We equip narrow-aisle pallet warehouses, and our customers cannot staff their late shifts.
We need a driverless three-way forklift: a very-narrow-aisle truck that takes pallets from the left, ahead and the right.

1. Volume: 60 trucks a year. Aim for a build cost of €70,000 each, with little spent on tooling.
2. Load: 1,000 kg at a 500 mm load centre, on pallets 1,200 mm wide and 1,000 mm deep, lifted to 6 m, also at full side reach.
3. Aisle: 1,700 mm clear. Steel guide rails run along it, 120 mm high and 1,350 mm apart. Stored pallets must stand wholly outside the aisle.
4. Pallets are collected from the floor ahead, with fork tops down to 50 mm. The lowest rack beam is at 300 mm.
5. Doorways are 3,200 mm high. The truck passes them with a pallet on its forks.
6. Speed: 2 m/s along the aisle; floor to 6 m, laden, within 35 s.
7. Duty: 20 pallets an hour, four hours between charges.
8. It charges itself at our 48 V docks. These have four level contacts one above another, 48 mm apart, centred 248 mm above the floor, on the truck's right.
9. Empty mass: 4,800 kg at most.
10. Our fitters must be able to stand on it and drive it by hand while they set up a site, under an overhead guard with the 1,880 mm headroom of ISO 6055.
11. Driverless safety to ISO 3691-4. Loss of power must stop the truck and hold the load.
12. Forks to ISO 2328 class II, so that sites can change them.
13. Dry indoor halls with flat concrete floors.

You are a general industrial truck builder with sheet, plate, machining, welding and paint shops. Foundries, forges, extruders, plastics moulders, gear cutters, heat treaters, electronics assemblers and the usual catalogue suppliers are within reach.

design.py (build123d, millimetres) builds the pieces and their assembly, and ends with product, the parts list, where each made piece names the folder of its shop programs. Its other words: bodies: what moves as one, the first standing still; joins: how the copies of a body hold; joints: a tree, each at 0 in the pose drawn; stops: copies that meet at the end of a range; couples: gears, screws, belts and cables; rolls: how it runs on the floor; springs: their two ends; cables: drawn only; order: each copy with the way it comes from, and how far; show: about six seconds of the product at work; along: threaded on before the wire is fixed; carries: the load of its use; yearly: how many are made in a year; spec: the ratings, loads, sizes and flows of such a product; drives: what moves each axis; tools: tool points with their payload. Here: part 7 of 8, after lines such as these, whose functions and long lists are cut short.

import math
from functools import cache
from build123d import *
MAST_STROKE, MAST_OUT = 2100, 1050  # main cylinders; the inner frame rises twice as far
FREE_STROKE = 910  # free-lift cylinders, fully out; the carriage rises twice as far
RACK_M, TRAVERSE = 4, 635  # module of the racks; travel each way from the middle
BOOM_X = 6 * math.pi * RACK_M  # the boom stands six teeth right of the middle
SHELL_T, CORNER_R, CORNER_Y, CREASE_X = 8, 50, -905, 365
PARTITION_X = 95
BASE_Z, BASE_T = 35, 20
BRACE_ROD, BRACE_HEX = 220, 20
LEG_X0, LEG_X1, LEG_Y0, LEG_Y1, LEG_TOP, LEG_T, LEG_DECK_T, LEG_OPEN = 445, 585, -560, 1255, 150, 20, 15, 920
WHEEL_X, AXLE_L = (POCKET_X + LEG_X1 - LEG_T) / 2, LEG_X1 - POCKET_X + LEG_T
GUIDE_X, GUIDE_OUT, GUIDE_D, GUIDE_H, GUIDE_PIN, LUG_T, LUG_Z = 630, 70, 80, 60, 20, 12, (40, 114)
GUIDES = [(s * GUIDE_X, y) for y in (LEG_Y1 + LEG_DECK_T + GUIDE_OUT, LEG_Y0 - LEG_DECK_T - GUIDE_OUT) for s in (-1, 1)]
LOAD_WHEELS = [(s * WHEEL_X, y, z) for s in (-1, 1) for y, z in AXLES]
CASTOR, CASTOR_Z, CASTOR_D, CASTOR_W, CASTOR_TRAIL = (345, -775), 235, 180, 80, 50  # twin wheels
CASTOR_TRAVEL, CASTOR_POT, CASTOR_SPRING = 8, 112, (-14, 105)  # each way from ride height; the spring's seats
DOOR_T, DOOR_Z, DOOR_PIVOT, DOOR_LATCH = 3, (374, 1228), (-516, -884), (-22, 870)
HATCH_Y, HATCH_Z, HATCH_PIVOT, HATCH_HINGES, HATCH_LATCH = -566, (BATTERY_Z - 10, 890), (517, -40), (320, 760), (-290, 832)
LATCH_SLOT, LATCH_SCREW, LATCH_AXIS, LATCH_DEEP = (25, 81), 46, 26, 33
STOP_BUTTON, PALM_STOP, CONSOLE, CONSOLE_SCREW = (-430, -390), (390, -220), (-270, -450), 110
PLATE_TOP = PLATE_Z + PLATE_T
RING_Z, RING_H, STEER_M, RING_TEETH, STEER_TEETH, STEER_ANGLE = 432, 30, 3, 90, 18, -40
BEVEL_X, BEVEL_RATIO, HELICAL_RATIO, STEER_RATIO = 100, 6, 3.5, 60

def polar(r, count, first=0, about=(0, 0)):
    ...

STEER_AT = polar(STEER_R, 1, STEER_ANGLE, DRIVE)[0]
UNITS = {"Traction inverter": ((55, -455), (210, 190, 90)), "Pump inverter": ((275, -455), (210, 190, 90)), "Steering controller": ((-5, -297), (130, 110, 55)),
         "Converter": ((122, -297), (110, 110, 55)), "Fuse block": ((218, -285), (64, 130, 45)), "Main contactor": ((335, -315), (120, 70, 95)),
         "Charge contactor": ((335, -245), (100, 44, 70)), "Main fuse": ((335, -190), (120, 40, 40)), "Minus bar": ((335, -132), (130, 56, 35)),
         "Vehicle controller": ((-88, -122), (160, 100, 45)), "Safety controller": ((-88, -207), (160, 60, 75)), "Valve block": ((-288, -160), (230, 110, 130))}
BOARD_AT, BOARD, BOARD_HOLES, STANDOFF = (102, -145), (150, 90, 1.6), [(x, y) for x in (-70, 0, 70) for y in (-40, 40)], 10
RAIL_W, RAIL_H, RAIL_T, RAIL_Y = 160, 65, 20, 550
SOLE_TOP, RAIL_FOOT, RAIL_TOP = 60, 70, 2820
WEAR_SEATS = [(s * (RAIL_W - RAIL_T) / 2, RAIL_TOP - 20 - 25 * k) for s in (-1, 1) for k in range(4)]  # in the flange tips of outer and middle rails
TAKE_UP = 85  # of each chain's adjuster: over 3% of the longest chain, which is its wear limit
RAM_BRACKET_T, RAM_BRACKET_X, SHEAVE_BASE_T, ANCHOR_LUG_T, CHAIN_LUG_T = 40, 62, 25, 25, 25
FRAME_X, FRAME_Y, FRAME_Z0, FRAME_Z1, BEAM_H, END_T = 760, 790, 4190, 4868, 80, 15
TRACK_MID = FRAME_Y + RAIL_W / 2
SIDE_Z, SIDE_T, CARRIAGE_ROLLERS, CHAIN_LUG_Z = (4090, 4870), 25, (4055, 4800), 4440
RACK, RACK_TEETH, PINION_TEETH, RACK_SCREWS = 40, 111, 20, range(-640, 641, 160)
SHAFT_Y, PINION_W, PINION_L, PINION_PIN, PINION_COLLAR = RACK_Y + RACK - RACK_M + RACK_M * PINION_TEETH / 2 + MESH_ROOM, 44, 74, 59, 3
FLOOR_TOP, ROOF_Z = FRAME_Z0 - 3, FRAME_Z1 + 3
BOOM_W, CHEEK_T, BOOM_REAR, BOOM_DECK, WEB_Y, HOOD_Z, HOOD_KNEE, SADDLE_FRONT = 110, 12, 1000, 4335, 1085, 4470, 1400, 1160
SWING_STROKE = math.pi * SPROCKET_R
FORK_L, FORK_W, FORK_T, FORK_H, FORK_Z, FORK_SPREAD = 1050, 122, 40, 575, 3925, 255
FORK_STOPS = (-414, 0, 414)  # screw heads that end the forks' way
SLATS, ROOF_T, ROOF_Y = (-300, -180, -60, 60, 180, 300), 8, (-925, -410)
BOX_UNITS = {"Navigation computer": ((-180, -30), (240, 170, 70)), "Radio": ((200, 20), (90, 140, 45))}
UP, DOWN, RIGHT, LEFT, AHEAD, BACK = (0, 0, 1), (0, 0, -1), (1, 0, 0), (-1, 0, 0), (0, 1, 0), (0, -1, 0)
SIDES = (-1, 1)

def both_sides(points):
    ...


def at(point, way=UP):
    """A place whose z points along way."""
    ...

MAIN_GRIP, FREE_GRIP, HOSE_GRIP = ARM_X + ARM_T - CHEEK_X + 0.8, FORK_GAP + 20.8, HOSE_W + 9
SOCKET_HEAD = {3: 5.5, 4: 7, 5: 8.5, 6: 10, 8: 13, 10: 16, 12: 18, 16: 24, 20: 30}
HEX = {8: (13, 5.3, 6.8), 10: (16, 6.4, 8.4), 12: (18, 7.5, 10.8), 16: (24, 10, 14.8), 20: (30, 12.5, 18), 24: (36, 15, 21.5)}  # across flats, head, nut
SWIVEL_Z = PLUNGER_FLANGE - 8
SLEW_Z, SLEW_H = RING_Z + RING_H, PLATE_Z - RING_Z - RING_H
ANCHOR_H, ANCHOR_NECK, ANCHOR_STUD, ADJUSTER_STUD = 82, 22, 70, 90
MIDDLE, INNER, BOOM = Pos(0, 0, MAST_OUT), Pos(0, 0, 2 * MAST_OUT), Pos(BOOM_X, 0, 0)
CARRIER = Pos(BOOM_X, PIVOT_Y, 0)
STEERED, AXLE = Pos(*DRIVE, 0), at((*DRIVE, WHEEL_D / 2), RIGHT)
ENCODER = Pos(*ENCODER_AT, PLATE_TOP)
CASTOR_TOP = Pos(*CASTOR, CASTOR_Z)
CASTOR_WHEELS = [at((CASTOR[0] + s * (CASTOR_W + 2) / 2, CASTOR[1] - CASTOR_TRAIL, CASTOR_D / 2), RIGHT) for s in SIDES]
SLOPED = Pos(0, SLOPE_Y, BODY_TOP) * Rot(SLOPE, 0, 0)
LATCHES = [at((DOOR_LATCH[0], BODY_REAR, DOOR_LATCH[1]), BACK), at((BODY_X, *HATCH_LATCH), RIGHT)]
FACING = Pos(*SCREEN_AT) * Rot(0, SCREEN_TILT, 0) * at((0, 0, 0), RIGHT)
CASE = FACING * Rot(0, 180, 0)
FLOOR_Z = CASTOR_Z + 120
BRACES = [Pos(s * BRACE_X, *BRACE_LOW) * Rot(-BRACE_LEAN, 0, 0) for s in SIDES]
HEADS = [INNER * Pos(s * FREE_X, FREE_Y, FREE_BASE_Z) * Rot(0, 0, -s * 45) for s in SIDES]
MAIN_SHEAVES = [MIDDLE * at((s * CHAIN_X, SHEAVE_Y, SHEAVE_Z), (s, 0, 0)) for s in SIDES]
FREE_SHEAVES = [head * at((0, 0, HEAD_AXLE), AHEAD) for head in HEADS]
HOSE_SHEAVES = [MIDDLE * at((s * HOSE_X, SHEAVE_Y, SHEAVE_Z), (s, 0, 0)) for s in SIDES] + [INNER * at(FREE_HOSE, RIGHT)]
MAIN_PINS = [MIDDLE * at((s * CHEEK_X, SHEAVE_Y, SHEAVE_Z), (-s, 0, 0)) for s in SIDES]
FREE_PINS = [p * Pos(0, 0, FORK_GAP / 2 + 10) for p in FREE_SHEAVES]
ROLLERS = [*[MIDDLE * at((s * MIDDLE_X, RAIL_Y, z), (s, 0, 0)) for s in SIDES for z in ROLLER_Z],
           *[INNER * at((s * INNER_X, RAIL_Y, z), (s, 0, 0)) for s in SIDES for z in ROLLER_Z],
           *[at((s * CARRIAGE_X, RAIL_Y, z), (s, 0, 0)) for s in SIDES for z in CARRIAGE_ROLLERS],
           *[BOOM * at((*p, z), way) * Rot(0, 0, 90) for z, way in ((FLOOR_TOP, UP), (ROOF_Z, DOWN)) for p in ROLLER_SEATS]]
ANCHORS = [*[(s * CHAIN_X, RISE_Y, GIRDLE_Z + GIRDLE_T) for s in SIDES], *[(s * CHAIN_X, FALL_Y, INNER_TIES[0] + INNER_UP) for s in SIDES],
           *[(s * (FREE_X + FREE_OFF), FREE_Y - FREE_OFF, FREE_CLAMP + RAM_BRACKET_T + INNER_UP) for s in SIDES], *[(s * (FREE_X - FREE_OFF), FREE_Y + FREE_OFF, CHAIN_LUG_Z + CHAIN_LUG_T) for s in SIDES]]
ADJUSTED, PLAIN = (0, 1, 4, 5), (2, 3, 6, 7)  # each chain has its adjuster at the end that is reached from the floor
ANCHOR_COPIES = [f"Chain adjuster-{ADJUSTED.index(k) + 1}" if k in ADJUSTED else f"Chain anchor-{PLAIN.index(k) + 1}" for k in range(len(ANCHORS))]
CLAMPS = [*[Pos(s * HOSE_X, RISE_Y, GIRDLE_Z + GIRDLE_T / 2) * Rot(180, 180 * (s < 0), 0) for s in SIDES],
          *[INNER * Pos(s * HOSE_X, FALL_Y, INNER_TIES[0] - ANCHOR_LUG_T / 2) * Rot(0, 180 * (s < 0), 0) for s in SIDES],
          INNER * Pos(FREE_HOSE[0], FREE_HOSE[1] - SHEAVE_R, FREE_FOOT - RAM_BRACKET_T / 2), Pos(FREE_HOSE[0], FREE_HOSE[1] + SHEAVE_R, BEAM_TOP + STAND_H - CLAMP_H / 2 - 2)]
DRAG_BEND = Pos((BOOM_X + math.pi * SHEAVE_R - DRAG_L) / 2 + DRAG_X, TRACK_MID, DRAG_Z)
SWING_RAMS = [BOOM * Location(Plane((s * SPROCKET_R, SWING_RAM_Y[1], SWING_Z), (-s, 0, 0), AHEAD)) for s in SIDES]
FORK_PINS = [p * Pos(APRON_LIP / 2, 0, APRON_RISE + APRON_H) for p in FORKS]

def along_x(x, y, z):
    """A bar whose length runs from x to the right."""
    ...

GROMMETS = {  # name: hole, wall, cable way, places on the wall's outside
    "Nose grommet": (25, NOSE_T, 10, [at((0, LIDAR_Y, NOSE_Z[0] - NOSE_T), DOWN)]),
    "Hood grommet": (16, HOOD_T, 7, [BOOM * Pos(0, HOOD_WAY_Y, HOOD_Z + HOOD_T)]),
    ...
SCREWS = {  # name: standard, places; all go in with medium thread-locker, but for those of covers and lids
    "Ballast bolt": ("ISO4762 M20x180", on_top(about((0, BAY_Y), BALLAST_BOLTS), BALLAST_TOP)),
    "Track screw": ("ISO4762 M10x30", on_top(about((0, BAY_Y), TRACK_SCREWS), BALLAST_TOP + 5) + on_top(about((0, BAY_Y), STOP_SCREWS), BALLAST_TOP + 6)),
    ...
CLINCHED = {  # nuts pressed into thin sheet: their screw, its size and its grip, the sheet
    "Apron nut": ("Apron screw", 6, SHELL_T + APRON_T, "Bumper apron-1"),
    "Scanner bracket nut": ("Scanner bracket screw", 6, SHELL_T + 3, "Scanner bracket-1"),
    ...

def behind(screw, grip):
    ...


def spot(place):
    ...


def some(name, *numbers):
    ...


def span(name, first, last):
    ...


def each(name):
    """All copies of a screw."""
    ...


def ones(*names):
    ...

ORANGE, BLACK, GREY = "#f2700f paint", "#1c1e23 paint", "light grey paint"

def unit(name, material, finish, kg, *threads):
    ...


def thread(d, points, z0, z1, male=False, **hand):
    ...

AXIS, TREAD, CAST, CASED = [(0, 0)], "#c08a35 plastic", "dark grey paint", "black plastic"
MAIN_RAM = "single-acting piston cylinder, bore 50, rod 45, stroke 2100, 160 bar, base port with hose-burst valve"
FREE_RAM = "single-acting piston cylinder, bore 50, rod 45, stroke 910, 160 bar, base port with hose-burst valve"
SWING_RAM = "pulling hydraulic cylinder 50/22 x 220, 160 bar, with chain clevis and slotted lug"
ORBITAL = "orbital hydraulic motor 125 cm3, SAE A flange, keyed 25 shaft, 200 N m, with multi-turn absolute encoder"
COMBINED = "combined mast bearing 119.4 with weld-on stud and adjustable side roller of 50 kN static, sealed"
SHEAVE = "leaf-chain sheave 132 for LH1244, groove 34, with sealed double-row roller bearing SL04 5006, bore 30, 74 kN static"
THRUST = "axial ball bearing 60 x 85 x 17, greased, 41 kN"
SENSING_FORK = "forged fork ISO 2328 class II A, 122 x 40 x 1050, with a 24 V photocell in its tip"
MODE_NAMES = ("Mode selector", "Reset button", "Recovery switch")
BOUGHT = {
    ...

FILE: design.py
    "Key contacts": unit("clip-on contact block for a 22 mm key switch, 2 NO, 10 A", "plastic", "grey plastic", 0.028),
    "Mode selector": unit("key selector 22 mm, automatic or manual, key free in both", "plastic", CASED, 0.06, *thread(22, AXIS, 0, -13, True)),
    "Reset button": unit("industrial push button 22 mm, momentary, flush, blue", "plastic", "blue plastic", 0.015, *thread(22, AXIS, 0, -13, True)),
    "Recovery switch": unit("key switch 22 mm, spring return", "plastic", CASED, 0.06, *thread(22, AXIS, 0, -13, True)),
    "Mode contacts": unit("clip-on contact block for a 22 mm control, 1 NO and 1 NC", "plastic", "grey plastic", 0.028),
    "Screen button": unit("industrial push button 22 mm, momentary, flush", "plastic", CASED, 0.015, *thread(22, AXIS, 0, -13, True)),
    "Button contacts": unit("clip-on contact block for a 22 mm button, 1 NO", "plastic", "grey plastic", 0.019),
    "Panel nut": unit("panel nut M22 x 1.5", "plastic", CASED, 0.003, *thread(22, AXIS, 0, 5)),
    "Console": unit("manual control console 24 V, CAN, with horn button", "plastic", CASED, 0.8, *thread(6, both_sides([(CONSOLE_SCREW, 0)]), 0, 10)),
    "Navigation scanner": unit("navigation laser scanner 24 V 12 W, 360 degrees", "aluminium", CASED, 0.8),
    "Height encoder": unit("draw-wire encoder 24 V, 7.5 m, CAN", "aluminium", CASED, 1.2),
    "Brace rod": unit("turnbuckle stud M24 x 220, 8.8, right-hand and left-hand, with a 30 hexagon", "steel", "blackened steel", 0.83,
                      *thread(24, AXIS, -BRACE_HEX / 2, -BRACE_ROD / 2, True), *thread(24, AXIS, BRACE_HEX / 2, BRACE_ROD / 2, True, left=True)),
    "Left lock nut": unit("hexagon nut M24 left-hand, sizes of ISO 4032", "steel", "zinc steel", 0.11, *thread(24, AXIS, 0, HEX[24][2], left=True)),
    "Brace lock nut": {"bought": "ISO4032 M24"},
    "Brace washer": unit("large washer ISO 7093 M12, 13 x 37 x 3", "steel", "blackened steel", 0.022),
    "Charge washer": unit("large washer ISO 7093 M8, 8.4 x 24 x 2", "steel", "zinc steel", 0.006),
    "Cover washer": unit("large washer ISO 7093 M6, 6.4 x 18 x 1.6", "steel", "blackened steel", 0.003),
    **{name: unit(f"cable grommet for a {hole} hole in {wall} plate, bore {way}", "rubber EPDM", "black rubber", 0.003) for name, (hole, wall, way, _) in GROMMETS.items()},
    "Main barrel": unit(MAIN_RAM, "steel", BLACK, 24, *thread(12, AXIS, 0, 23)),
    "Main rod": unit(MAIN_RAM, "steel, hard chromed", "chrome", 27, *thread(20, AXIS, 0, -35)),
    "Free barrel": unit(FREE_RAM, "steel", BLACK, 7.4, *thread(12, AXIS, 0, 23)),
    "Free rod": unit(FREE_RAM, "steel, hard chromed", "chrome", 12.4, *thread(24, AXIS, 0, SHEAVE_BASE_T - 1, True)),
    "Sheave hub": unit(SHEAVE, "bearing steel", "steel", 0.5),
    "Chain sheave": unit(SHEAVE, "steel", "blackened steel", 2.2),
    "Chain anchor": unit("leaf-chain anchor bolt M16, for LH1244", "steel", "blackened steel", 0.45, *thread(16, AXIS, ANCHOR_NECK, -ANCHOR_STUD, True)),
    "Chain adjuster": unit("leaf-chain anchor bolt M16 with 197 of thread, for LH1244", "steel", "blackened steel", 0.62, *thread(16, AXIS, ANCHOR_NECK + TAKE_UP, -ADJUSTER_STUD, True)),
    "Carriage junction": unit("potted junction box for the head cable, with two two-channel switch sockets, IP67", "plastic", CASED, 0.1),
    "Anchor nut": {"bought": "ISO4032 M16"},
    "Jack nut": {"bought": "ISO4032 M12"},
    "Swing ram washer": {"bought": "ISO7089 M16"},
    "Roller hub": unit(COMBINED, "steel", "blackened steel", 1.7),
    "Roller ring": unit(COMBINED, "bearing steel", "blackened steel", 1.9),
    "Pinion pin": unit("grooved pin ISO 8740 12 x 60, hardened", "steel", "blackened steel", 0.053),
    "Sprocket dowel": {"bought": "ISO2338 12x80"},
    "Grease nipple": unit("cone-head grease nipple, M6, 16 long", "zinc steel", "zinc steel", 0.003, *thread(6, AXIS, 0, -5.5, True)),
    "Traverse motor": unit(ORBITAL, "cast iron", BLACK, 5.5),
    "Traverse spindle": unit(ORBITAL, "steel", "steel", 0.5),
    "Swing barrel": unit(SWING_RAM, "steel", BLACK, 3.9),
    "Swing rod": unit(SWING_RAM, "steel, hard chromed", "chrome", 1.2),
    "Swing encoder": unit("two-channel absolute magnetic angle encoder 24 V, CANopen Safety", "aluminium", CASED, 0.25),
    "Magnet screw": unit("encoder magnet screw M12 x 24", "stainless steel", "stainless steel", 0.05, *thread(12, AXIS, 0, -24, True)),
    "Thrust seat": unit(THRUST, "bearing steel", "steel", 0.18),
    "Thrust washer": unit(THRUST, "bearing steel", "steel", 0.11),
    "Fork": unit(SENSING_FORK, "forged steel", BLACK, 58),
    "Fork photocell": unit(SENSING_FORK, "plastic", CASED, 0.01),
    "Fork pin": unit("fork locking pin 12, class II", "steel", "blackened steel", 0.09),
    "Navigation computer": unit("fanless navigation computer 24 V 45 W, IP65", "aluminium", "aluminium", 2.6),
    "Safety controller": unit("safety controller 24 V 8 W, PL d, IP65, CANopen Safety, with five 6 A outputs, each on two force-guided relays in series, and two outputs for safe torque off", "plastic", "yellow plastic", 0.6),
    "Radio": unit("industrial wireless client 24 V 6 W, IP65", "aluminium", CAST, 0.5),
    "Signal lamp": unit("LED signal lamp 24 V 3 W, green, on stem", "plastic", "#19c46a plastic", 0.25),
    "Horn": unit("electronic horn 24 V 6 W, IP65, 105 dB(A) at 1 m, with a softer warning tone", "plastic", CASED, 0.25),
    "Camera": unit("dome camera 24 V 4 W, on stem", "plastic", CASED, 0.35),
    "Display": unit("touch panel 10 inch, 24 V 12 W", "glass", CASED, 1.4),
}

WHEELS = range(1, 5)
RAIL_PLUGS = {rail: span("Wear plug", k * len(WEAR_SEATS) + 1, (k + 1) * len(WEAR_SEATS)) for k, rail in enumerate(some("Outer rail", 1, 2) + some("Middle rail", 1, 2))}
BODIES = {
    "chassis": ["Base plate-1"],
    "gearbox": [*ones("Gear case", "Ring gear", "Slewing inner"), *each("Ring screw")],
    "drive wheel": [*ones("Output shaft", "Drive wheel"), *each("Wheel bolt")],
    "bevel shaft": ["Bevel shaft-1"],
    "traction rotor": ones("Traction rotor", "Brake disc", "Input pinion"),
    "steering pinion": ones("Steering shaft", "Steering key", "Steering pinion", "Steering circlip"),
    **{f"load wheel {k}": [f"Load wheel-{k}", *some("Wheel bearing outer", 2 * k - 1, 2 * k)] for k in WHEELS},
    **{f"guide roller {k}": [f"Guide roller-{k}"] for k in WHEELS},
    "measuring pinion": ["Measuring pinion-1"],
    "castor plunger": ones("Castor plunger", "Lock piston"),
    "castor fork": ["Castor fork-1"],
    **{f"castor wheel {k}": [f"Castor wheel-{k}"] for k in (1, 2)},
    "rear door": ["Rear door-1", *some("Door lug", 1, 2), "Latch body-1", *each("Door latch screw"), *some("Door latch nut", 1, 2)],
    "battery door": ["Battery door-1", *some("Hinge socket", 1, 2), "Latch body-2", *each("Latch screw")],
    **{f"latch {k}": [f"{name}-{k}" for name in ("Latch lever", "Latch cam", "Cam screw")] for k in (1, 2)},
    "middle mast": [*[f"{name}-{k}" for k in (1, 2) for name in ("Middle rail", "Head cheek", "Sheave cheek", "Head bridge", "Rod pad", "Top arm", "Main rod", "Rod bolt",
                                                                "Sheave hub", "Main sheave pin", "Sheave circlip")], *span("Middle tie", 1, 4), *span("Tie arm", 1, 8), "Top tie-1", "Middle web-1", *span("Roller hub", 1, 4),
                    *some("Thrust strip", 3, 4), *RAIL_PLUGS["Middle rail-1"], *RAIL_PLUGS["Middle rail-2"]],
    "inner mast": [*some("Mast rail", 1, 2), *span("Inner tie", 1, 4), "Inner web-1", *span("Roller hub", 5, 8), *ANCHOR_COPIES[2:6], *span("Anchor nut", 3, 6), *span("Anchor nut", 11, 14),
                   *[f"{name}-{k}" for k in (1, 2) for name in ("Inner post", "Anchor lug", "Carriage rest", "Ram foot", "Ram clamp", "Free barrel", "Ram foot bolt", "Carriage stop")],
                   *ones("Overrun lug", "Hose lug"), *some("Thrust strip", 5, 6), *span("Hose clamp", 5, 10), *span("Clamp plate", 3, 5), *span("Clamp screw", 5, 10)],
    "left head": [*ones("Free rod", "Sheave base", "Chain guard", "Free sheave pin"), *some("Sheave side", 1, 2), "Sheave hub-3", "Sheave circlip-3"],
    "right head": ["Free rod-2", "Sheave base-2", "Chain guard-2", "Free sheave pin-2", *some("Sheave side", 3, 4), "Sheave hub-4", *some("Sheave circlip", 4, 5), *ones("Hose arm", "Hose sheave pin")],
    "carriage": [*[f"{name}-{k}" for k in (1, 2) for name in ("Carriage side", "Chain lug", "Frame beam", "Frame track", "Track strip", "Frame end", "Rack ledge", "Rack", "Chain end screw")],
                 *ones("Carriage back", "Sensor flag", "Sensor plate"), *span("Track stop", 1, 4), *each("Stop bolt"), *each("Rack screw"), *span("Roller hub", 9, 12),
                 *ANCHOR_COPIES[6:], *some("Slack-chain switch", 3, 4), *span("Slack switch screw", 5, 8), "Carriage junction-1", *each("Junction screw"),
                 *some("Anchor nut", 7, 8, 15, 16), *ones("Chain trough", "Chain end", "Clamp stand", "Frame eye"), *some("Hose clamp", 11, 12), "Clamp plate-6", *some("Clamp screw", 11, 12)],
    "energy chain": ["Energy chain-1"],
    "boom": [*ones("Boom floor", "Boom deck", "Cylinder seat", "Boom web", "Boom roof", "Pivot hub", "Traverse motor", "Boom valve", "Boom hood", "Hood grommet", "Swing encoder", "Thrust seat", "Grease nipple"),
             *[f"{name}-{k}" for k in (1, 2) for name in ("Boom cheek", "Pivot bush", "Shaft bearing outer", "Swing barrel", "Swing pad", "Encoder nut")], *span("Roller hub", 13, 16),
             "Chain driver-1", "Chain end-2", "Bearing cap-1", "Jack block-1", *some("Jack nut", 1, 2), *each("Jack screw"), *span("Swing ram washer", 1, 4), *some("Chain end screw", 3, 4),
             *[screw for name in ("Traverse motor screw", "Bearing cap screw", "Swing ram screw", "Boom valve screw", "Hood screw", "Encoder screw", "Pad screw") for screw in each(name)]],
    "pinion shaft": [*ones("Pinion shaft", "Traverse spindle", "Traverse key"), *some("Shaft bearing inner", 1, 2), *some("Traverse pinion", 1, 2), *some("Pinion pin", 1, 2)],
    "left swing rod": ["Swing rod-1"],
    "right swing rod": ["Swing rod-2"],
    "fork carrier": [*ones("Carrier face", "Carrier back", "Pivot shaft", "Pivot retainer", "Magnet screw", "Thrust washer", "Pallet sensor"), *each("Pallet sensor screw"), *each("Sprocket screw"), *each("Retainer screw"), *each("Fork stop"),
                     *span("Sprocket dowel", 1, 3), *[f"{name}-{k}" for k in (1, 2) for name in ("Carrier lug", "Sprocket spacer", "Swing sprocket")]],
    **{f"fork {k}": [f"Fork-{k}", f"Fork photocell-{k}"] for k in (1, 2)},
    **{f"fork pin {k}": [f"Fork pin-{k}"] for k in (1, 2)},
    **{f"chain sheave {k}": [f"Chain sheave-{k}"] for k in WHEELS},
    **{f"hose sheave {k}": [f"Hose sheave-{k}"] for k in (1, 2, 3)},
    **{f"roller {k}": [f"Roller ring-{k}"] for k in range(1, len(ROLLERS) + 1)},
}


def join(how, base, *others):
    return [[other, base, how] for other in others]


def weld(base, *others):  # MAG fillet welds
    return join("weld", base, *others)


JOINS = [
    *weld("Base plate-1", *some("Leg inside", 1, 2), "Front bulkhead-1", "Rear bulkhead-1"),
    *[j for k in (1, 2) for j in [
        *weld(f"Leg side-{k}", *some("Leg deck", 2 * k - 1, 2 * k), f"Leg tip-{k}", f"Leg end-{k}"), *weld(f"Leg inside-{k}", *some("Leg deck", 2 * k - 1, 2 * k), f"Leg end-{k}", f"Cheek spacer-{k}"),
        *weld(f"Leg inside-{k}", f"Leg core-{k}"), *weld("Leg tie-1", f"Wheel cheek-{k}", f"Leg tip-{k}", f"Scanner shelf-{k}"),
        *weld(f"Wheel cheek-{k}", f"Cheek spacer-{k}", f"Leg tip-{k}"), *weld(f"Leg tip-{k}", *some("Guide lug", 2 * k - 1, 2 * k)), *weld(f"Leg end-{k}", *some("Guide lug", 2 * k + 3, 2 * k + 4))]],
    *weld("Front bulkhead-1", "Leg deck-2", "Leg deck-4", "Deck ledge-2", "Battery guide-2", *some("Mast bracket", 1, 2), *some("Post shelf", 1, 2), *some("Hinge pin", 1, 2)),
    *weld("Rear bulkhead-1", "Leg deck-2", "Leg deck-4", *ones("Deck ledge", "Battery guide", "Partition", "Drive plate", "Castor plate")),
    *weld("Body shell-1", "Leg deck-2", "Leg deck-4", *ones("Front bulkhead", "Rear bulkhead", "Partition", "Drive plate", "Castor plate", "Hatch keeper", "Grab handle", "Fan seat"),
          *[f"{name}-{k}" for k in (1, 2) for name in ("Post shelf", "Side cap", "Cover tab", "Lower stud", "Stud doubler", "Pivot lug")]),
    *[j for k in (1, 2) for j in weld(f"Stud doubler-{k}", "Front bulkhead-1", f"Post shelf-{k}", f"Lower stud-{k}")],
    *weld("Partition-1", "Drive plate-1", "Cover tab-3", "Door keeper-1"),
    *[j for k in (1, 2) for j in weld(f"Mast bracket-{k}", f"Bracket flange-{k}") + weld(f"Leg deck-{2 * k}", f"Trunnion block-{k}") + weld(f"Side cap-{k}", *some("Cover post", 2 * k - 1, 2 * k))],
    *[j for k in (1, 2, 3) for j in weld(f"Cover tab-{k}", f"Cover post-{k + 4}")],
    *weld("Rear door-1", *some("Door lug", 1, 2)),
    *weld("Battery door-1", *some("Hinge socket", 1, 2)),
    *weld("Bumper plate-1", "Bumper apron-1"),
    *[j for wall in ones("Tank front", "Tank back") for j in weld(wall, *ones("Tank base", "Tank hood", "Tank side"))],
    *weld("Tank base-1", "Tank hood-1", "Tank side-1"), *weld("Tank hood-1", "Tank side-1", "Filter seat-1"), *weld("Tank back-1", "Tank port-1"),
    *[j for k in (1, 2) for j in [
        *weld(f"Outer rail-{k}", "Mast sole-1", "Mast girdle-1", *some("Mast collar", 1, 2), f"Foot side-{k}", f"Band side-{k}", f"Cap side-{k}", f"Thrust strip-{k}"),
        *weld(f"Foot side-{k}", "Foot back-1", f"Trunnion-{k}"), *weld(f"Band side-{k}", "Band back-1"),
        *weld(f"Cap bar-{k}", "Cap front-1"), *weld(f"Cap side-{k}", "Cap back-1", "Cap front-1", *some("Cap bar", 1, 2), f"Upper stud-{k}"), *weld(f"Nose plate-{k}", "Cap back-1", "Nose wall-1"),
        *weld(f"Brace foot-{k}", f"Brace eye-{2 * k - 1}", f"Brace nut-{k}"), *weld(f"Brace tube-{k}", f"Brace eye-{2 * k}", f"Left brace nut-{k}"),
        *weld(f"Middle rail-{k}", *some("Tie arm", k, k + 2, k + 4, k + 6), f"Head cheek-{k}", f"Rod pad-{k}", f"Top arm-{k}", f"Thrust strip-{k + 2}"),
        *weld("Mast girdle-1", f"Switch stand-{k}"), *weld(f"Head cheek-{k}", f"Head bridge-{k}", f"Rod pad-{k}", f"Tie arm-{k + 6}", f"Top arm-{k}"), *weld(f"Head bridge-{k}", f"Sheave cheek-{k}"), *weld("Top tie-1", f"Top arm-{k}"),
        *weld(f"Mast rail-{k}", *span("Inner tie", 1, 4), f"Carriage rest-{k}", f"Ram foot-{k}", f"Ram clamp-{k}", f"Thrust strip-{k + 4}"), *weld(f"Inner post-{k}", *some("Inner tie", k + 1, k + 2)), *weld("Inner tie-1", f"Anchor lug-{k}"),
        *weld(f"Sheave base-{k}", *some("Sheave side", 2 * k - 1, 2 * k)), *weld(f"Chain guard-{k}", *some("Sheave side", 2 * k - 1, 2 * k)),
        *weld(f"Carriage side-{k}", "Carriage back-1", f"Chain lug-{k}", *some("Frame beam", 1, 2), *some("Frame track", 1, 2)),
        *weld(f"Frame track-{k}", f"Frame beam-{k}", f"Track strip-{k}", f"Rack ledge-{k}", *some("Frame end", 1, 2)), *weld(f"Frame beam-{k}", *some("Frame end", 1, 2)),
        *weld(f"Boom cheek-{k}", *ones("Boom floor", "Boom deck", "Boom web", "Boom roof", "Chain driver")), *weld("Carrier back-1", f"Carrier lug-{k}"),
        *weld(f"Guard post-{k}", f"Guard foot-{k}", f"Guard knee-{k}"), *weld(f"Guard knee-{k}", "Guard rim-1", "Guard bar-1"), *weld("Roof box-1", f"Box lip-{k}", f"End lip-{k}")]],
    *[j for k in (1, 2, 3, 4) for j in weld(f"Middle tie-{k}", *some("Tie arm", 2 * k - 1, 2 * k))], *weld("Middle web-1", *some("Middle tie", 1, 2)),
    *weld("Inner web-1", *some("Inner tie", 1, 2), *some("Mast rail", 1, 2), "Overrun lug-1"), *weld("Inner tie-2", "Overrun lug-1"),
    *weld("Ram foot-2", "Hose lug-1"), *weld("Frame beam-1", *ones("Chain trough", "Clamp stand", "Frame eye")),
    *weld("Foot back-1", "Mast sole-1", "Mast collar-1"), *weld("Mast collar-2", "Band back-1", *span("Lower post", 1, 3)),
    *weld("Mast girdle-1", *span("Lower post", 1, 3), *span("Upper post", 1, 3)), *weld("Cap bar-1", "Cap back-1", *span("Upper post", 1, 3)), *weld("Cap back-1", "Cap bar-2", "Nose wall-1"),
    *weld("Sheave base-2", "Hose arm-1"), *weld("Frame track-2", "Sensor flag-1"), *weld("Track stop-4", "Sensor plate-1"),
    *weld("Boom deck-1", "Cylinder seat-1", "Pivot hub-1"), *weld("Cylinder seat-1", "Jack block-1"), *weld("Boom floor-1", "Pivot hub-1"), *weld("Carrier back-1", "Carrier face-1"),
    *weld("Guard rim-1", "Guard roof-1", *span("Guard slat", 1, len(SLATS))), *weld("Guard bar-1", *span("Guard slat", 1, len(SLATS))),
    *weld("Screen arm-1", "Arm head-1", "Screen bracket-1"), *weld("Screen bracket-1", "Screen back-1"), *weld("Screen case-1", *span("Cover post", 8, 11)),
    *[j for k in WHEELS for j in join("press", f"Load wheel-{k}", *some("Wheel bearing outer", 2 * k - 1, 2 * k))],
    *[j for k, base in enumerate([*some("Middle rail", 1, 2), *some("Mast rail", 1, 2), *some("Carriage side", 1, 2), *ones("Boom floor", "Boom roof")], 1) for j in weld(base, *some("Roller hub", 2 * k - 1, 2 * k))],
    *join("press", "Boom floor-1", "Shaft bearing outer-1"), *join("press", "Boom roof-1", "Shaft bearing outer-2"), *join("press", "Pivot hub-1", *some("Pivot bush", 1, 2), "Thrust seat-1"),
    *join("press", "Pinion shaft-1", *some("Pinion pin", 1, 2), *some("Shaft bearing inner", 1, 2)), *join("press", "Carrier lug-2", *span("Sprocket dowel", 1, 3)),
    *[j for rail, plugs in RAIL_PLUGS.items() for j in join("press", rail, *plugs)],
    *join("press", "Traction rotor-1", "Brake disc-1", "Input pinion-1"),  # the brake's hub is keyed and the pinion splined to the motor's shaft
    *[j for name, (screw, *_, sheet) in CLINCHED.items() for j in join("press", sheet, *span(name, 1, len(SCREWS[screw][1])))],
    *[[contacts, button, "clamp"] for contacts, button in zip(span("Stop contacts", 1, 2) + ["Key contacts-1"] + span("Mode contacts", 1, 3) + span("Button contacts", 1, 4),
                                                               ones("Stop button", "Palm stop", "Key switch", *MODE_NAMES) + span("Screen button", 1, 4))],  # bought clips
    *join("snap", "Battery socket-1", "Battery plug-1"),
    *[j for k in WHEELS for j in join("snap", f"Guide pin-{k}", f"Guide circlip-{k}") + join("press", f"Guide lug-{2 * k}", f"Guide pin-{k}")], *join("snap", "Steering shaft-1", "Steering circlip-1"),
    *[j for k in (1, 2) for j in join("press", f"Sheave cheek-{k}", f"Main sheave pin-{k}") + join("press", f"Sheave side-{2 * k}", f"Free sheave pin-{k}")], *join("press", "Hose arm-1", "Hose sheave pin-1"),
    *[j for k, pin in enumerate(some("Main sheave pin", 1, 2) + some("Free sheave pin", 1, 2) + ["Hose sheave pin-1"], 1) for j in join("snap", pin, f"Sheave circlip-{k}")],
    *[[grommet, wall, "snap"] for grommet, wall in zip([*ones(*GROMMETS), "Post grommet-2"], [*ones("Nose plate", "Boom hood", "Guard post", "Screen back", "Arm head", "Roof box", "Partition"), "Guard post-2"])],
    *join("glue", "Floor plate-1", "Floor mat-1"), *join("glue", "Body shell-1", "Back pad-1", "Hip pad-1"),
    *join("glue", "Bumper plate-1", "Bumper edge-1"),  # the edge clips over the plate and is bonded at its ends only
    *join("rests", "Roller track-1", "Battery-1"), *join("rests", "Roller track-2", "Battery-1"),
]


def way_of(place):
    return [round(v, 5) for v in place.z_axis.direction]


def joint(name, kind, parent, body, place, limits=None, **more):
    """A joint along the z axis of place."""
    return {"name": name, "type": kind, "on": parent, "moves": body, "at": spot(place), "axis": way_of(place), **({"range": limits} if limits else {}), **more}


def idler(body, parent, place):
    return joint(body, "hinge", parent, body, place)


MAST_RANGE, FREE_LIFT, SWING_RANGE = [-MAST_OUT, MAST_STROKE - MAST_OUT], 2 * FREE_STROKE, 180
TRAVERSE_RANGE = [round(s * TRAVERSE - BOOM_X, 2) for s in SIDES]
FORK_IN, FORK_OUT, PIN_OUT = FORK_SPREAD - (FORK_W + SOCKET_HEAD[10]) / 2, FORK_STOPS[2] - FORK_SPREAD - (FORK_W + SOCKET_HEAD[10]) / 2, 60
FORK_RANGES = [[-FORK_OUT, FORK_IN], [-FORK_IN, FORK_OUT]]
RAILS = Pos(0, RAIL_Y, RAIL_TOP)
JOINTS = [
    joint("steer", "hinge", "chassis", "gearbox", STEERED * Pos(0, 0, SLEW_Z + SLEW_H / 2), [-90, 90]),
    joint("traction", "hinge", "gearbox", "drive wheel", AXLE),
    joint("mast lift", "slide", "chassis", "middle mast", RAILS, MAST_RANGE),
    joint("inner lift", "slide", "middle mast", "inner mast", RAILS, MAST_RANGE),
    joint("free lift", "slide", "inner mast", "carriage", Pos(0, RAIL_Y, CARRIAGE_ROLLERS[0]), [-FREE_LIFT, 0]),  # the floor-zone sensor lets the forks under 200 only when they point ahead
    joint("left head", "slide", "inner mast", "left head", HEADS[0], [-FREE_STROKE, 0]),
    joint("right head", "slide", "inner mast", "right head", HEADS[1], [-FREE_STROKE, 0]),
    joint("traverse", "slide", "carriage", "boom", BOOM * along_x(0, TRACK_MID, FRAME_Z0), TRAVERSE_RANGE),
    joint("energy chain", "slide", "carriage", "energy chain", DRAG_BEND * along_x(0, 0, 0), [end / 2 for end in TRAVERSE_RANGE], lifts_off=True),
    joint("swing", "hinge", "boom", "fork carrier", CARRIER * at((0, 0, BOOM_DECK), DOWN), [0, SWING_RANGE]),
    joint("left swing rod", "slide", "boom", "left swing rod", SWING_RAMS[0], [0, round(SWING_STROKE, 2)]),
    joint("right swing rod", "slide", "boom", "right swing rod", SWING_RAMS[1], [-round(SWING_STROKE, 2), 0]),
    *[joint(f"fork pin {k}", "slide", f"fork {k}", f"fork pin {k}", FORK_PINS[k - 1], [0, PIN_OUT], loose=True) for k in (1, 2)],
    *[joint(f"fork {k}", "slide", "fork carrier", f"fork {k}", FORK_PINS[k - 1] * at((0, 0, 0), AHEAD), FORK_RANGES[k - 1], after={f"fork pin {k}": PIN_OUT},
            holds_by=[f"Fork pin-{k}", "Carrier face-1"]) for k in (1, 2)],
    idler("bevel shaft", "gearbox", STEERED * Pos(BEVEL_X, 0, 350)),

    idler("traction rotor", "chassis", STEERED * Pos(0, 0, PLATE_TOP)),
    idler("steering pinion", "chassis", Pos(*STEER_AT, PLATE_TOP)),
    idler("pinion shaft", "boom", BOOM * Pos(0, SHAFT_Y, FLOOR_TOP)),
    idler("measuring pinion", "chassis", ENCODER),
    joint("castor spring", "slide", "chassis", "castor plunger", CASTOR_TOP, [-CASTOR_TRAVEL, CASTOR_TRAVEL]),  # it follows the floor while the forks are low, and is locked while they are raised
    idler("castor fork", "castor plunger", CASTOR_TOP * Pos(0, 0, SWIVEL_Z - 5)),
    *[idler(f"castor wheel {k}", "castor fork", p) for k, p in enumerate(CASTOR_WHEELS, 1)],
    *[idler(f"load wheel {k + 1}", "chassis", at(p, RIGHT)) for k, p in enumerate(LOAD_WHEELS)],
    *[idler(f"guide roller {k + 1}", "chassis", Pos(*p, sum(LUG_Z) / 2)) for k, p in enumerate(GUIDES)],
    *[idler(f"chain sheave {k + 1}", body, p) for k, (body, p) in enumerate(zip(("middle mast", "middle mast", "left head", "right head"), MAIN_SHEAVES + FREE_SHEAVES))],
    *[idler(f"hose sheave {k + 1}", body, p) for k, (body, p) in enumerate(zip(("middle mast", "middle mast", "right head"), HOSE_SHEAVES))],
    *[idler(f"roller {k + 1}", ("middle mast", "inner mast", "carriage", "boom")[k // 4], p * Pos(0, 0, 20)) for k, p in enumerate(ROLLERS)],
    joint("rear latch", "hinge", "rear door", "latch 1", LATCHES[0] * Pos(0, LATCH_AXIS, 0), [0, 90], holds_by=["Latch lever-1", "Latch body-1"]),
    joint("side latch", "hinge", "battery door", "latch 2", LATCHES[1] * Pos(0, LATCH_AXIS, 0), [0, 90], holds_by=["Latch lever-2", "Latch body-2"]),
    joint("rear door", "hinge", "chassis", "rear door", at((*DOOR_PIVOT, DOOR_Z[0]), DOWN), [0, 165], after={"rear latch": 90}, holds_by="hand"),
    joint("battery door", "hinge", "chassis", "battery door", Pos(*HATCH_PIVOT, HATCH_HINGES[0]), [0, 177], after={"side latch": 90}, holds_by="hand", lifts_off=True),
]
SWING_RATE = SWING_STROKE / SWING_RANGE
COUPLES = [
    {"follows": "bevel shaft", "drive": "traction", "ratio": BEVEL_RATIO, "between": ["Bevel shaft-1", "Output shaft-1"], "unit": True},
    {"follows": "traction rotor", "drive": "bevel shaft", "ratio": -HELICAL_RATIO, "between": ["Input pinion-1", "Bevel shaft-1"], "unit": True},
    {"follows": "steering pinion", "drive": "steer", "ratio": -RING_TEETH / STEER_TEETH, "between": ["Steering pinion-1", "Ring gear-1"]},
    {"follows": "measuring pinion", "drive": "steer", "ratio": -RING_TEETH / STEER_TEETH, "between": ["Measuring pinion-1", "Ring gear-1"]},
    {"follows": "pinion shaft", "drive": "traverse", "ratio": -360 / (math.pi * RACK_M * PINION_TEETH), "between": ["Traverse pinion-1", "Rack-1"]},
    # the next five are chains; the cylinders drive, and the carriage and the fork carrier follow them
    {"follows": "inner lift", "drive": "mast lift", "ratio": 1, "cable": True},
    {"follows": "left head", "drive": "free lift", "ratio": 0.5, "cable": True},
    {"follows": "right head", "drive": "free lift", "ratio": 0.5, "cable": True},
    {"follows": "left swing rod", "drive": "swing", "ratio": SWING_RATE, "cable": True},
    {"follows": "right swing rod", "drive": "swing", "ratio": -SWING_RATE, "cable": True},
    {"follows": "energy chain", "drive": "traverse", "ratio": 0.5, "cable": True},
]
STOPS_MET = [
    *[{"joint": "mast lift", "at": end, "between": ["Main rod-1", "Main barrel-1"]} for end in MAST_RANGE],
    *[{"joint": "left head", "at": end, "between": ["Free rod-1", "Free barrel-1"]} for end in (-FREE_STROKE, 0)],
    {"joint": "free lift", "at": -FREE_LIFT, "between": ["Carriage side-1", "Carriage rest-1"]},
    {"joint": "traverse", "at": TRAVERSE_RANGE[0], "between": ["Roller ring-13", "Track stop-1"]},
    {"joint": "traverse", "at": TRAVERSE_RANGE[1], "between": ["Roller ring-14", "Track stop-3"]},
    {"joint": "swing", "at": 0, "between": ["Carrier back-1", "Swing pad-1"]},
    {"joint": "swing", "at": SWING_RANGE, "between": ["Carrier back-1", "Swing pad-2"]},
    *[{"joint": "castor spring", "at": s * CASTOR_TRAVEL, "between": ["Castor plunger-1", "Castor top-1"]} for s in SIDES],
    *[{"joint": f"fork {k}", "at": end, "between": [f"Fork-{k}", f"Fork stop-{k + n}"]} for k in (1, 2) for n, end in enumerate(FORK_RANGES[k - 1])],
]
DRIVES = [  # the hydraulic axes are rated at 130 bar and peak at the relief valve's 160
    # Their "brake" is the closed holding valve; lifts and swing have two cylinders each, of which "by" names one
    {"joint": "traction", "by": ["Traction stator-1", "Traction rotor-1"], "rated": 580, "peak": 1500, "speed": 666, "brake": True, "with": "steer"},
    {"joint": "steer", "by": ["Steering motor-1", "Steering shaft-1"], "rated": 450, "peak": 900, "speed": 45},
    {"joint": "mast lift", "by": ["Main barrel-1", "Main rod-1"], "rated": 51000, "peak": 62000, "speed": 108, "brake": True},
    {"joint": "free lift", "by": ["Free barrel-1", "Free rod-1"], "rated": 25500, "peak": 31400, "speed": 215, "brake": True},
    {"joint": "traverse", "by": ["Traverse motor-1", "Traverse spindle-1"], "rated": 5000, "peak": 6200, "speed": 150, "brake": True},
    {"joint": "swing", "by": ["Swing barrel-1", "Swing rod-1"], "rated": 1340, "peak": 1650, "speed": 26, "brake": True},
]


# ======== Order of assembly
def put(what, way=UP, travel=300, **more):
    return {"put": [what] if isinstance(what, str) else what, "from": list(way), "travel": travel, **more}


def led(what, *path, **more):
    """A piece that leaves its place by several straight moves."""
    return {"put": [what] if isinstance(what, str) else what, "path": [list(move) for move in path], **more}


def group(name, first, *steps):
    return {"group": name, "steps": [{"put": [first] if isinstance(first, str) else first}, *steps]}


def sideways(left, right, travel=300):
    return [put(left, LEFT, travel), put(right, RIGHT, travel)]


def mirrored_pair(name, travel=300, first=1):
    return sideways(f"{name}-{first}", f"{name}-{first + 1}", travel)


def screwed(name, *numbers, then=()):
    """Screws go in along their own axes; then lists more moves, where something stands over them."""
    standard, places = SCREWS[name]
    steps, length = {}, int(standard.split("x")[1]) + 5
    for k in numbers or range(1, len(places) + 1):
        steps.setdefault(tuple(way_of(places[k - 1])), []).append(f"{name}-{k}")
    return [led(names, [v * length for v in way], *then) if then else put(names, way, length) for way, names in steps.items()]


def nuts_in(name, screw):
    """Nuts come from behind, each along its screw."""
    steps = {}
    for k, place in enumerate(behind(screw, 0), 1):
        steps.setdefault(tuple(way_of(place)), []).append(f"{name}-{k}")
    return [put(names, way, 15) for way, names in steps.items()]


def clinched(name):
    return nuts_in(name, CLINCHED[name][0])


def rollers(first):
    """The studs are welded in bare; their bearings go on when the seams have cooled."""
    return [put(f"{name}-{k}", way_of(ROLLERS[k - 1]), 60) for name in ("Roller hub", "Roller ring") for k in range(first, first + 4)]


def stripped(first):
    return [put(f"Thrust strip-{first + k}", way, 100) for k, way in enumerate((RIGHT, LEFT))]


def plugged(rail):
    """The wear plugs are driven in after painting, before the next frame slides in."""
    return sideways(RAIL_PLUGS[f"{rail}-2"], RAIL_PLUGS[f"{rail}-1"], 20)


def anchored(*numbers):
    return [*[step for k in numbers for step in (group(f"anchor {k}", ANCHOR_COPIES[k - 1], put(f"Anchor nut-{k}", DOWN, 120)), put(f"@anchor {k}", UP, (ADJUSTER_STUD if k - 1 in ADJUSTED else ANCHOR_STUD) + 5))],
            put(some("Anchor nut", *[k + len(ANCHORS) for k in numbers]), DOWN, 50)]


def pinned(pin, clip, place, grip):
    way = way_of(place)
    return [put(pin, way, grip + 10), put(clip, [-v for v in way], 15)]


def clamped(k):
    """Both halves of a hose clamp, its plate and screws."""
    way = way_of(CLAMPS[k - 1] * at((0, 0, 0), BACK))
    return [put(f"Hose clamp-{2 * k - 1}", way, 40), put(f"Hose clamp-{2 * k}", way, 40), put(f"Clamp plate-{k}", way, 40), *screwed("Clamp screw", 2 * k - 1, 2 * k)]


def tipped(name, z):
    """A floor piece comes in on edge, past the grab handle."""
    return put(name, UP, 1200, turn={"at": [PARTITION_X + SHELL_T + (32 if name == "Rear ballast-1" else 2), CASTOR[1], z], "axis": list(BACK), "angle": 60})


def latch(k):
    return [put([f"Latch body-{k}", f"Latch lever-{k}"], way_of(LATCHES[k - 1]), 60), *screwed(("Door latch screw", "Latch screw")[k - 1])]


def cam(k, *then):
    return [led(f"Latch cam-{k}", [-20 * v for v in way_of(LATCHES[k - 1])], *then), *screwed("Cam screw", k, then=then)]


def free_head(k, *more):
    return [group(f"head {k}", f"Sheave base-{k}", put(some("Sheave side", 2 * k - 1, 2 * k)), put(f"Chain guard-{k}"), *more,
                  put([f"Sheave hub-{k + 2}", f"Chain sheave-{k + 2}"], (SIDES[k - 1], -1, 0), 140), *pinned(f"Free sheave pin-{k}", f"Sheave circlip-{k + 2}", FREE_PINS[k - 1], FREE_GRIP)),
            put([f"Free barrel-{k}", f"Free rod-{k}"], UP, 1000), put(f"@head {k}", UP, 200)]


def main_cylinder(k):
    return [group(f"main cylinder {k}", [f"Main barrel-{k}", f"Main rod-{k}"], put(f"Cylinder strap-{k}", UP, 1400)), led(f"@main cylinder {k}", (0, 0, 1), (-200 * SIDES[k - 1], 0, 0), (0, 400, 0))]


def brace(k):
    up = way_of(BRACES[k - 1])
    down, low, high = [-v for v in up], 2 * k - 1, 2 * k
    return [group(f"brace foot {k}", f"Brace foot-{k}", put(f"Brace eye-{low}", down), put(f"Brace nut-{k}", up)),
            group(f"brace tube {k}", f"Brace tube-{k}", put(f"Brace eye-{high}", up), put(f"Left brace nut-{k}", down)),
            group(f"brace {k}", f"Brace rod-{k}", put(f"Brace lock nut-{k}", down, 100), put(f"Left lock nut-{k}", up, 100), put(f"@brace foot {k}", down, 100), put(f"@brace tube {k}", up, 100)),
            put(f"@brace {k}", (SIDES[k - 1], 0, 0), 60), put(some("Brace washer", k, k + 2), (SIDES[k - 1], 0, 0), 20)]


CHASSIS_STEPS = [
    {"put": ["Base plate-1"]}, *mirrored_pair("Leg inside"), *mirrored_pair("Leg core"), *sideways(some("Leg deck", 1, 2), some("Leg deck", 3, 4)), *mirrored_pair("Leg side"), put(some("Cheek spacer", 1, 2)), put(some("Wheel cheek", 1, 2)),
    put(some("Leg tip", 1, 2), AHEAD), put("Leg tie-1"), put(some("Scanner shelf", 1, 2), AHEAD), put(some("Leg end", 1, 2), BACK), put(span("Guide lug", 1, 4), AHEAD), put(span("Guide lug", 5, 8), BACK),
    put(["Front bulkhead-1", "Rear bulkhead-1"]), put(some("Trunnion block", 1, 2)), put(some("Mast bracket", 1, 2), AHEAD), put(some("Bracket flange", 1, 2), AHEAD),
    put(some("Battery guide", 1, 2), UP, 800), put(some("Deck ledge", 1, 2), UP, 450), put(some("Hinge pin", 1, 2), AHEAD), put(["Partition-1", "Castor plate-1"], BACK), put("Drive plate-1", BACK, 500), put("Body shell-1", BACK, 1000),
    led(some("Pivot lug", 1, 2), (0, 0, 10), (0, -300, 0)), put(some("Stud doubler", 1, 2) + ["Fan seat-1"]),
    put(some("Post shelf", 1, 2) + some("Side cap", 1, 2) + span("Cover tab", 1, 3)), put(span("Cover post", 1, 7)), *mirrored_pair("Lower stud"),
    put("Door keeper-1", BACK), put("Hatch keeper-1", LEFT, 150), put("Grab handle-1", UP, 400),
    led("Lower ballast-1", (0, 0, HATCH_Z[0] - BASE_Z), (1100, 0, 0)), led("Upper ballast-1", (0, 0, HATCH_Z[0] - LEG_TOP), (1100, 0, 0)), *screwed("Ballast bolt"),
    put(some("Roller track", 1, 2) + ["Battery stop-1"], UP, 200), *screwed("Track screw", 1, 2, 5, 6, then=[(0, 0, 100), (200, 0, 0)]), *screwed("Track screw", 3, 4, then=[(0, 0, 100), (-200, 0, 0)]),
    *[step for k, (x, y, z) in enumerate(LOAD_WHEELS, 1) for step in (
        group(f"load wheel {k}", f"Load wheel-{k}", *sideways(*[[f"Wheel bearing inner-{b}", f"Wheel bearing outer-{b}"] for b in (2 * k - 1, 2 * k)], 40)),
        put(f"@load wheel {k}", UP, 200), put(some("Wheel spacer", 2 * k - 1, 2 * k), UP, 120), put(f"Load axle-{k}", (math.copysign(1, x), 0, 0), AXLE_L + 20))],
    *screwed("Axle set screw"), *sideways(some("Guide roller", 1, 3), some("Guide roller", 2, 4), 120), put(span("Guide pin", 1, 4), UP, 110), put(span("Guide circlip", 1, 4), DOWN, 15),
    tipped("Rear ballast-1", FLOOR_Z), put(ones("Castor top", "Castor plunger", "Castor spring", "Castor fork", "Castor lock", "Lock piston", "Lock valve") + some("Castor wheel", 1, 2), DOWN, 400), *screwed("Castor bolt", then=[(0, 0, 200)]),
    tipped("Floor plate-1", FLOOR_Z + 12), *screwed("Floor screw", 1), *screwed("Floor screw", 2, then=[(-150, 0, 0)]), tipped("Floor mat-1", FLOOR_Z + 17),
    put("Dead-man pedal-1", UP, 1000), *screwed("Pedal screw"),
    group("steering motor", ones("Steering motor", "Steering shaft"), put("Steering key-1", polar(1, 1, 180 / STEER_TEETH)[0] + (0,), 20)), put("@steering motor", UP, 900), *screwed("Steering screw"),
    put("Steering pinion-1", DOWN, 100), put("Steering circlip-1", DOWN, 15),
    group("drive unit", ones("Gear case", "Output shaft", "Bevel shaft"), put("Drive wheel-1", LEFT, 200), *screwed("Wheel bolt"), put("Ring gear-1"), put(ones("Slewing inner", "Slewing outer")), *screwed("Ring screw")),
    put("@drive unit", DOWN, 520), *screwed("Slewing screw"), put(ones("Steering encoder", "Measuring pinion"), UP, 110), *screwed("Steering encoder screw"),
    # the gearbox's pinion comes loose, and is pressed onto the motor at the bench, with the anvil on the shaft's brake end
    group("traction motor", ones("Traction stator", "Traction rotor"), put("Input pinion-1", DOWN, 60)), put("@traction motor", UP, 1000), put("Pump set-1", UP, 800), *screwed("Motor screw"),
    led("Gear guard-1", (0, 0, -1), (*polar(200, 1, STEER_ANGLE)[0], 0), (0, -150, 0)), *screwed("Gear guard screw"), put(ones("Brake body", "Brake disc"), UP, 450), *screwed("Brake screw"),
    put("Horn-1", BACK, 150), *screwed("Horn screw"),
    put("Fan-1", LEFT, 150), put("Fan grille-1", LEFT, 150), *screwed("Fan screw", then=[(-100, 0, 0), (0, 0, 400)]),
    group("tank", "Tank base-1", put(ones("Tank front", "Tank back")), put("Tank side-1", RIGHT), put("Tank hood-1", UP, 320), put("Tank port-1", BACK), put("Filter seat-1"), put("Oil filter-1"), *screwed("Filter screw")),
    group("valve driver", "Board case-1", put(span("Standoff", 1, len(BOARD_HOLES)), UP, 60), put("Valve board-1"), *screwed("Board screw"), put("Board case lid-1"), *screwed("Board case screw", 3, 4, 5, 6)),
    group("deck", "Deck plate-1", put(["@tank"]), *screwed("Tank screw"), put(ones(*UNITS)), *screwed("Unit screw"), put("@valve driver"), *screwed("Board case screw", 1, 2),
          put("Heat sink-1", DOWN), *screwed("Under-deck screw", 3, 4, 5, 6)),
    put("@deck", UP, 500), *screwed("Deck screw"), led("Battery socket-1", (0, 0, -10), (400, 0, 0)), *screwed("Under-deck screw", 1, 2, then=[(0, 0, -60), (400, 0, 0)]),
    put("Battery-1", RIGHT, 1100), led("Battery stop-2", (0, 0, 40), (200, 0, 0)), *screwed("Track screw", 7, 8, then=[(0, 0, 100), (200, 0, 0)]), put("Battery plug-1", RIGHT, 200),
    group("battery door", "Battery door-1", put(some("Hinge socket", 1, 2), LEFT), *latch(2)),
    led("@battery door", (0, 0, 30), (0, 100, 0), (300, 0, 0), turn={"at": [*HATCH_PIVOT, HATCH_HINGES[0]], "axis": list(UP), "angle": 90}), *cam(2, (-30, 0, 0), (0, 0, 250), (-90, 0, 0), (0, 0, 500)),
    group("rear door", "Rear door-1", put(some("Door lug", 1, 2), (1, 1, 0), 100), *latch(1), *nuts_in("Door latch nut", "Door latch screw")), put("Door washer-1", UP, 30), put("@rear door", BACK, 200), *screwed("Door pivot screw"), *cam(1, (0, 30, 0)),
]
MAST_STEPS = [
    group("middle mast", "Middle rail-1", put(some("Tie arm", 1, 3, 5, 7), BACK), put(span("Middle tie", 1, 4), BACK), put(some("Tie arm", 2, 4, 6, 8), BACK), put("Middle rail-2", AHEAD), put("Middle web-1", BACK), *stripped(3),
          put(some("Head cheek", 1, 2), BACK), *mirrored_pair("Rod pad"), put(some("Head bridge", 1, 2), BACK), put(some("Sheave cheek", 1, 2), BACK), put(some("Top arm", 1, 2), BACK), put("Top tie-1", BACK), *rollers(1), *plugged("Middle rail")),
    group("carriage", "Frame beam-1", put("Frame track-1", DOWN), put(some("Carriage side", 1, 2), BACK), put("Carriage back-1", BACK), put("Frame beam-2", AHEAD), put("Frame track-2"), *mirrored_pair("Frame end"),
          *mirrored_pair("Chain lug"), put(some("Rack ledge", 1, 2), AHEAD), put("Sensor flag-1"), put("Track strip-1", DOWN, 100), put("Track strip-2", UP, 100),
          led("Chain trough-1", (0, 0, 10), (0, 300, 0)), put("Clamp stand-1", UP, 150), put("Frame eye-1", BACK), *rollers(9), put(some("Rack", 1, 2), AHEAD), *screwed("Rack screw"), *anchored(7, 8), *clamped(6),
          put(some("Slack-chain switch", 3, 4), AHEAD, 200), *screwed("Slack switch screw", 5, 6, then=[(60, 60, 0), (0, 300, 0)]),
          *screwed("Slack switch screw", 7, 8, then=[(-60, 60, 0), (0, 300, 0)]), put("Carriage junction-1", BACK, 60), *screwed("Junction screw"),
          led(ones("Energy chain", "Chain end"), (0, 0, 30), (0, 400, 0)), *screwed("Chain end screw", 1, 2, then=[(0, 0, 80), (0, 400, 0)])),
    group("inner mast", "Mast rail-1", put(span("Inner tie", 1, 4), BACK), put("Mast rail-2", AHEAD), put(["Inner web-1"] + some("Inner post", 1, 2) + some("Anchor lug", 1, 2), BACK),
          put(some("Ram foot", 1, 2) + some("Ram clamp", 1, 2), AHEAD), put(some("Carriage rest", 1, 2), AHEAD), put("Overrun lug-1", BACK), put("Hose lug-1", RIGHT), *stripped(5), *rollers(5),
          put("@carriage", UP, 1000), *screwed("Carriage stop"), *free_head(1),
          *free_head(2, put("Hose arm-1", DOWN), put("Hose sheave pin-1", LEFT, 90), put("Hose sheave-3", RIGHT, 100), put("Sheave circlip-5", RIGHT, 15)), *screwed("Ram foot bolt"), *anchored(3, 4, 5, 6),
          *clamped(3), *clamped(4), *clamped(5)),
    group("sliding frames", "@middle mast", put("@inner mast", DOWN, 4000),
          *[step for k in (1, 2) for step in (put([f"Sheave hub-{k}", f"Chain sheave-{k}"], BACK, 200), put(f"Hose sheave-{k}", BACK, 200), *pinned(f"Main sheave pin-{k}", f"Sheave circlip-{k}", MAIN_PINS[k - 1], MAIN_GRIP))]),
    group("mast", "Mast sole-1", put(some("Outer rail", 1, 2)), *stripped(1), put("Foot back-1", BACK), *mirrored_pair("Foot side"), *mirrored_pair("Trunnion"), put([*some("Mast collar", 1, 2), "Mast girdle-1"], BACK, 500),
          *mirrored_pair("Band side"), put("Band back-1", BACK), put(span("Lower post", 1, 3) + span("Upper post", 1, 3) + some("Switch stand", 1, 2), BACK), put("Cap bar-1"), put(ones("Cap back", "Cap front")), put("Cap bar-2"), *mirrored_pair("Cap side"),
          *mirrored_pair("Upper stud"), put("Nose wall-1", BACK), put(some("Nose plate", 1, 2), BACK), *plugged("Outer rail"),
          *main_cylinder(1), *main_cylinder(2), *screwed("Barrel screw"), *screwed("Strap screw"), *clamped(1), *clamped(2),
          put("@sliding frames", UP, 2300), *screwed("Rod bolt"), *anchored(1, 2), put(some("Slack-chain switch", 1, 2), BACK, 100), *screwed("Slack switch screw", 1, 2, 3, 4),
          led("Height encoder-1", (0, 0, 10), (0, 300, 0)), *screwed("Draw wire screw"), put("Navigation scanner-1"), *screwed("Lidar screw")),
    led("@mast", (0, 0, 125), (0, 1300, 0)), *mirrored_pair("Trunnion cap", 100), *screwed("Trunnion bolt"), *screwed("Band bolt", then=[(0, -60, 0), (0, 0, 500)]), *brace(1), *brace(2), *screwed("Brace bolt"),
]
HEAD_STEPS = [
    group("boom", "Boom floor-1", put("Pivot hub-1"), put("Boom cheek-1"), put("Boom deck-1"), put("Cylinder seat-1"), put("Jack block-1"), put("Boom web-1", RIGHT), put("Boom cheek-2", RIGHT), put("Boom roof-1"), put("Chain driver-1", BACK), *rollers(13),
          put("Grease nipple-1", AHEAD, 80), put("Pivot bush-1", DOWN, 70), put("Pivot bush-2", UP, 70), put("Bearing cap-1", DOWN, 20), *screwed("Bearing cap screw"),
          put(ones("Shaft bearing inner", "Shaft bearing outer"), UP, 40), *mirrored_pair("Swing pad", 30), *screwed("Pad screw")),
    put("@boom", LEFT, 1000), led("Chain end-2", (0, 0, 100), (-400, 0, 0), (0, 400, 0)), *screwed("Chain end screw", 3, 4, then=[(-400, 0, 0), (0, 400, 0)]),
    group("flagged stop", "Track stop-4", put("Sensor plate-1", RIGHT)), *sideways(some("Track stop", 1, 2), ["Track stop-3", "@flagged stop"]), *screwed("Stop bolt"),
    led("Traverse pinion-1", (0, 0, 213), (0, 130, 0), (0, 0, 35), (0, 620, 0)), put("Traverse pinion-2", AHEAD), put("Pinion shaft-1", UP, 760), put(["Shaft bearing inner-2", "Shaft bearing outer-2"], UP, 40),
    group("traverse motor", ones("Traverse motor", "Traverse spindle"), put("Traverse key-1", RIGHT, 20)), put("@traverse motor"), *screwed("Traverse motor screw"),
    put(some("Pinion pin", 1, 2), RIGHT, 160), *[led([f"Swing barrel-{k}", f"Swing rod-{k}"], (0, 0, 32), (0, 720, 0)) for k in (1, 2)], put(span("Swing ram washer", 1, 4), UP, 20), *screwed("Swing ram screw"),
    *[step for k in (1, 2) for step in (group(f"jack {k}", f"Jack screw-{k}", put(f"Jack nut-{k}", BACK, 70)), put(f"@jack {k}", AHEAD, 60))],
    put("Boom valve-1", AHEAD, 400), *screwed("Boom valve screw"),
    put(ones("Thrust seat", "Thrust washer")), group("fork carrier", "Carrier back-1", put("Carrier face-1", LEFT), put(some("Carrier lug", 1, 2), RIGHT), put("Pallet sensor-1", RIGHT, 60), *screwed("Pallet sensor screw")),
    led("@fork carrier", (0, 0, 0.5), (-5, 0, 0), (0, 600, 0)),
    put("Pivot shaft-1", DOWN), *[put(f"{name}-{k}") for k in (1, 2) for name in ("Sprocket spacer", "Swing sprocket")], put(span("Sprocket dowel", 1, 3), UP, 100),
    put("Pivot retainer-1"), *screwed("Sprocket screw"), *screwed("Retainer screw"), put("Magnet screw-1", UP, 40),
    put(ones("Fork", "Fork photocell"), AHEAD, 800), put(["Fork-2", "Fork photocell-2"], AHEAD), put(some("Fork pin", 1, 2), UP, 90), *screwed("Fork stop"),
    group("hood", "Boom hood-1", *clinched("Encoder nut")), put("@hood", (0, 1, 1)), *screwed("Hood screw"), put("Swing encoder-1"), *screwed("Encoder screw"),
]
BODY_STEPS = [
    group("guard", "Guard foot-1", put("Guard post-1"), put("Guard knee-1"), put("Guard bar-1", RIGHT), put("Guard knee-2", RIGHT), put("Guard post-2", DOWN), put("Guard foot-2", DOWN),
          put("Guard rim-1", BACK), put(span("Guard slat", 1, len(SLATS))), put("Guard roof-1")),
    led("@guard", (0, 0, 100), (0, -900, 0)), *screwed("Guard bolt", 1, 2, 3, 4, then=[(100, 0, 30)]), *screwed("Guard bolt", 5, 6, 7, 8, then=[(-100, 0, 30)]),
    group("deck cover", "Deck cover-1", put(ones("Stop button", "Palm stop", "Key switch", "Console", *MODE_NAMES)), put(span("Panel nut", 1, 6), DOWN, 50),
          put(some("Stop contacts", 1, 2) + ["Key contacts-1"] + span("Mode contacts", 1, 3), DOWN, 20), *screwed("Console screw")),
    led("@deck cover", (0, 0, 80), (0, -700, 0)), put("Motor cover-1", way_of(SLOPED)),
    led(some("Cover washer", 1, 2), (0, 0, 30), (-200, 0, 0)), led(some("Cover washer", 3, 4), (0, 0, 30), (200, 0, 0)), put(span("Cover washer", 5, 7), UP, 200), *screwed("Cover screw"),
    put(ones("Back pad", "Hip pad"), LEFT, 150), put(some("Front scanner", 1, 2), UP, 120), *screwed("Front scanner screw"), put("Zone sensor-1", UP, 120), *screwed("Zone sensor screw"),
    group("roof box", "Roof box-1", put(some("Box lip", 1, 2) + some("End lip", 1, 2)), *clinched("Box unit nut"), put(ones(*BOX_UNITS)), *screwed("Box unit screw")), put(span("Box foot", 1, 4)), put("@roof box"), *screwed("Box screw"), put("Box lid-1"), *screwed("Lid screw"),
    put("Signal lamp-1", UP, 200), *screwed("Roof unit screw", 1, 2, then=[(0, 0, 180)]), put("Camera-1", DOWN, 200), *screwed("Roof unit screw", 3, 4, then=[(0, 0, -180)]),
    group("screen arm", "Screen arm-1", put("Arm head-1"), put("Screen bracket-1", RIGHT), put("Screen back-1", RIGHT)), put("@screen arm", DOWN, 200), *screwed("Arm screw", 1, 2, then=[(0, 0, -90)]), *screwed("Arm screw", 3, 4, then=[(0, 0, -90)]),
    group("screen", "Screen case-1", put(span("Cover post", 8, 11), way_of(CASE)), *clinched("Display nut"), put(["Display-1", *span("Screen button", 1, 4)], way_of(FACING)),
          put(span("Panel nut", 7, 10), way_of(CASE)), put(span("Button contacts", 1, 4), way_of(CASE)), *screwed("Display screw")),
    put("@screen", way_of(FACING)), *screwed("Case screw"),
    group("bumper", "Bumper plate-1", put("Bumper apron-1"), *clinched("Apron nut"), put("Bumper edge-1", BACK, 450)), put("@bumper", DOWN, 200), *screwed("Apron screw"),
    group("rear scanner", "Scanner bracket-1", *clinched("Scanner bracket nut"), put("Rear scanner-1", DOWN), *screwed("Scanner screw")), led("@rear scanner", (0, 0, -40), (0, -150, 0)), *screwed("Scanner bracket screw"),
    group("charge block", "Charge block-1", put(span("Charge bar", 1, 4), RIGHT), put(span("Contact sleeve", 1, 8), LEFT, 40), *screwed("Contact screw"),
          put(some("Cable lug", 1, 2), LEFT, 30), put(span("Contact nut", 1, 8), LEFT, 30)),
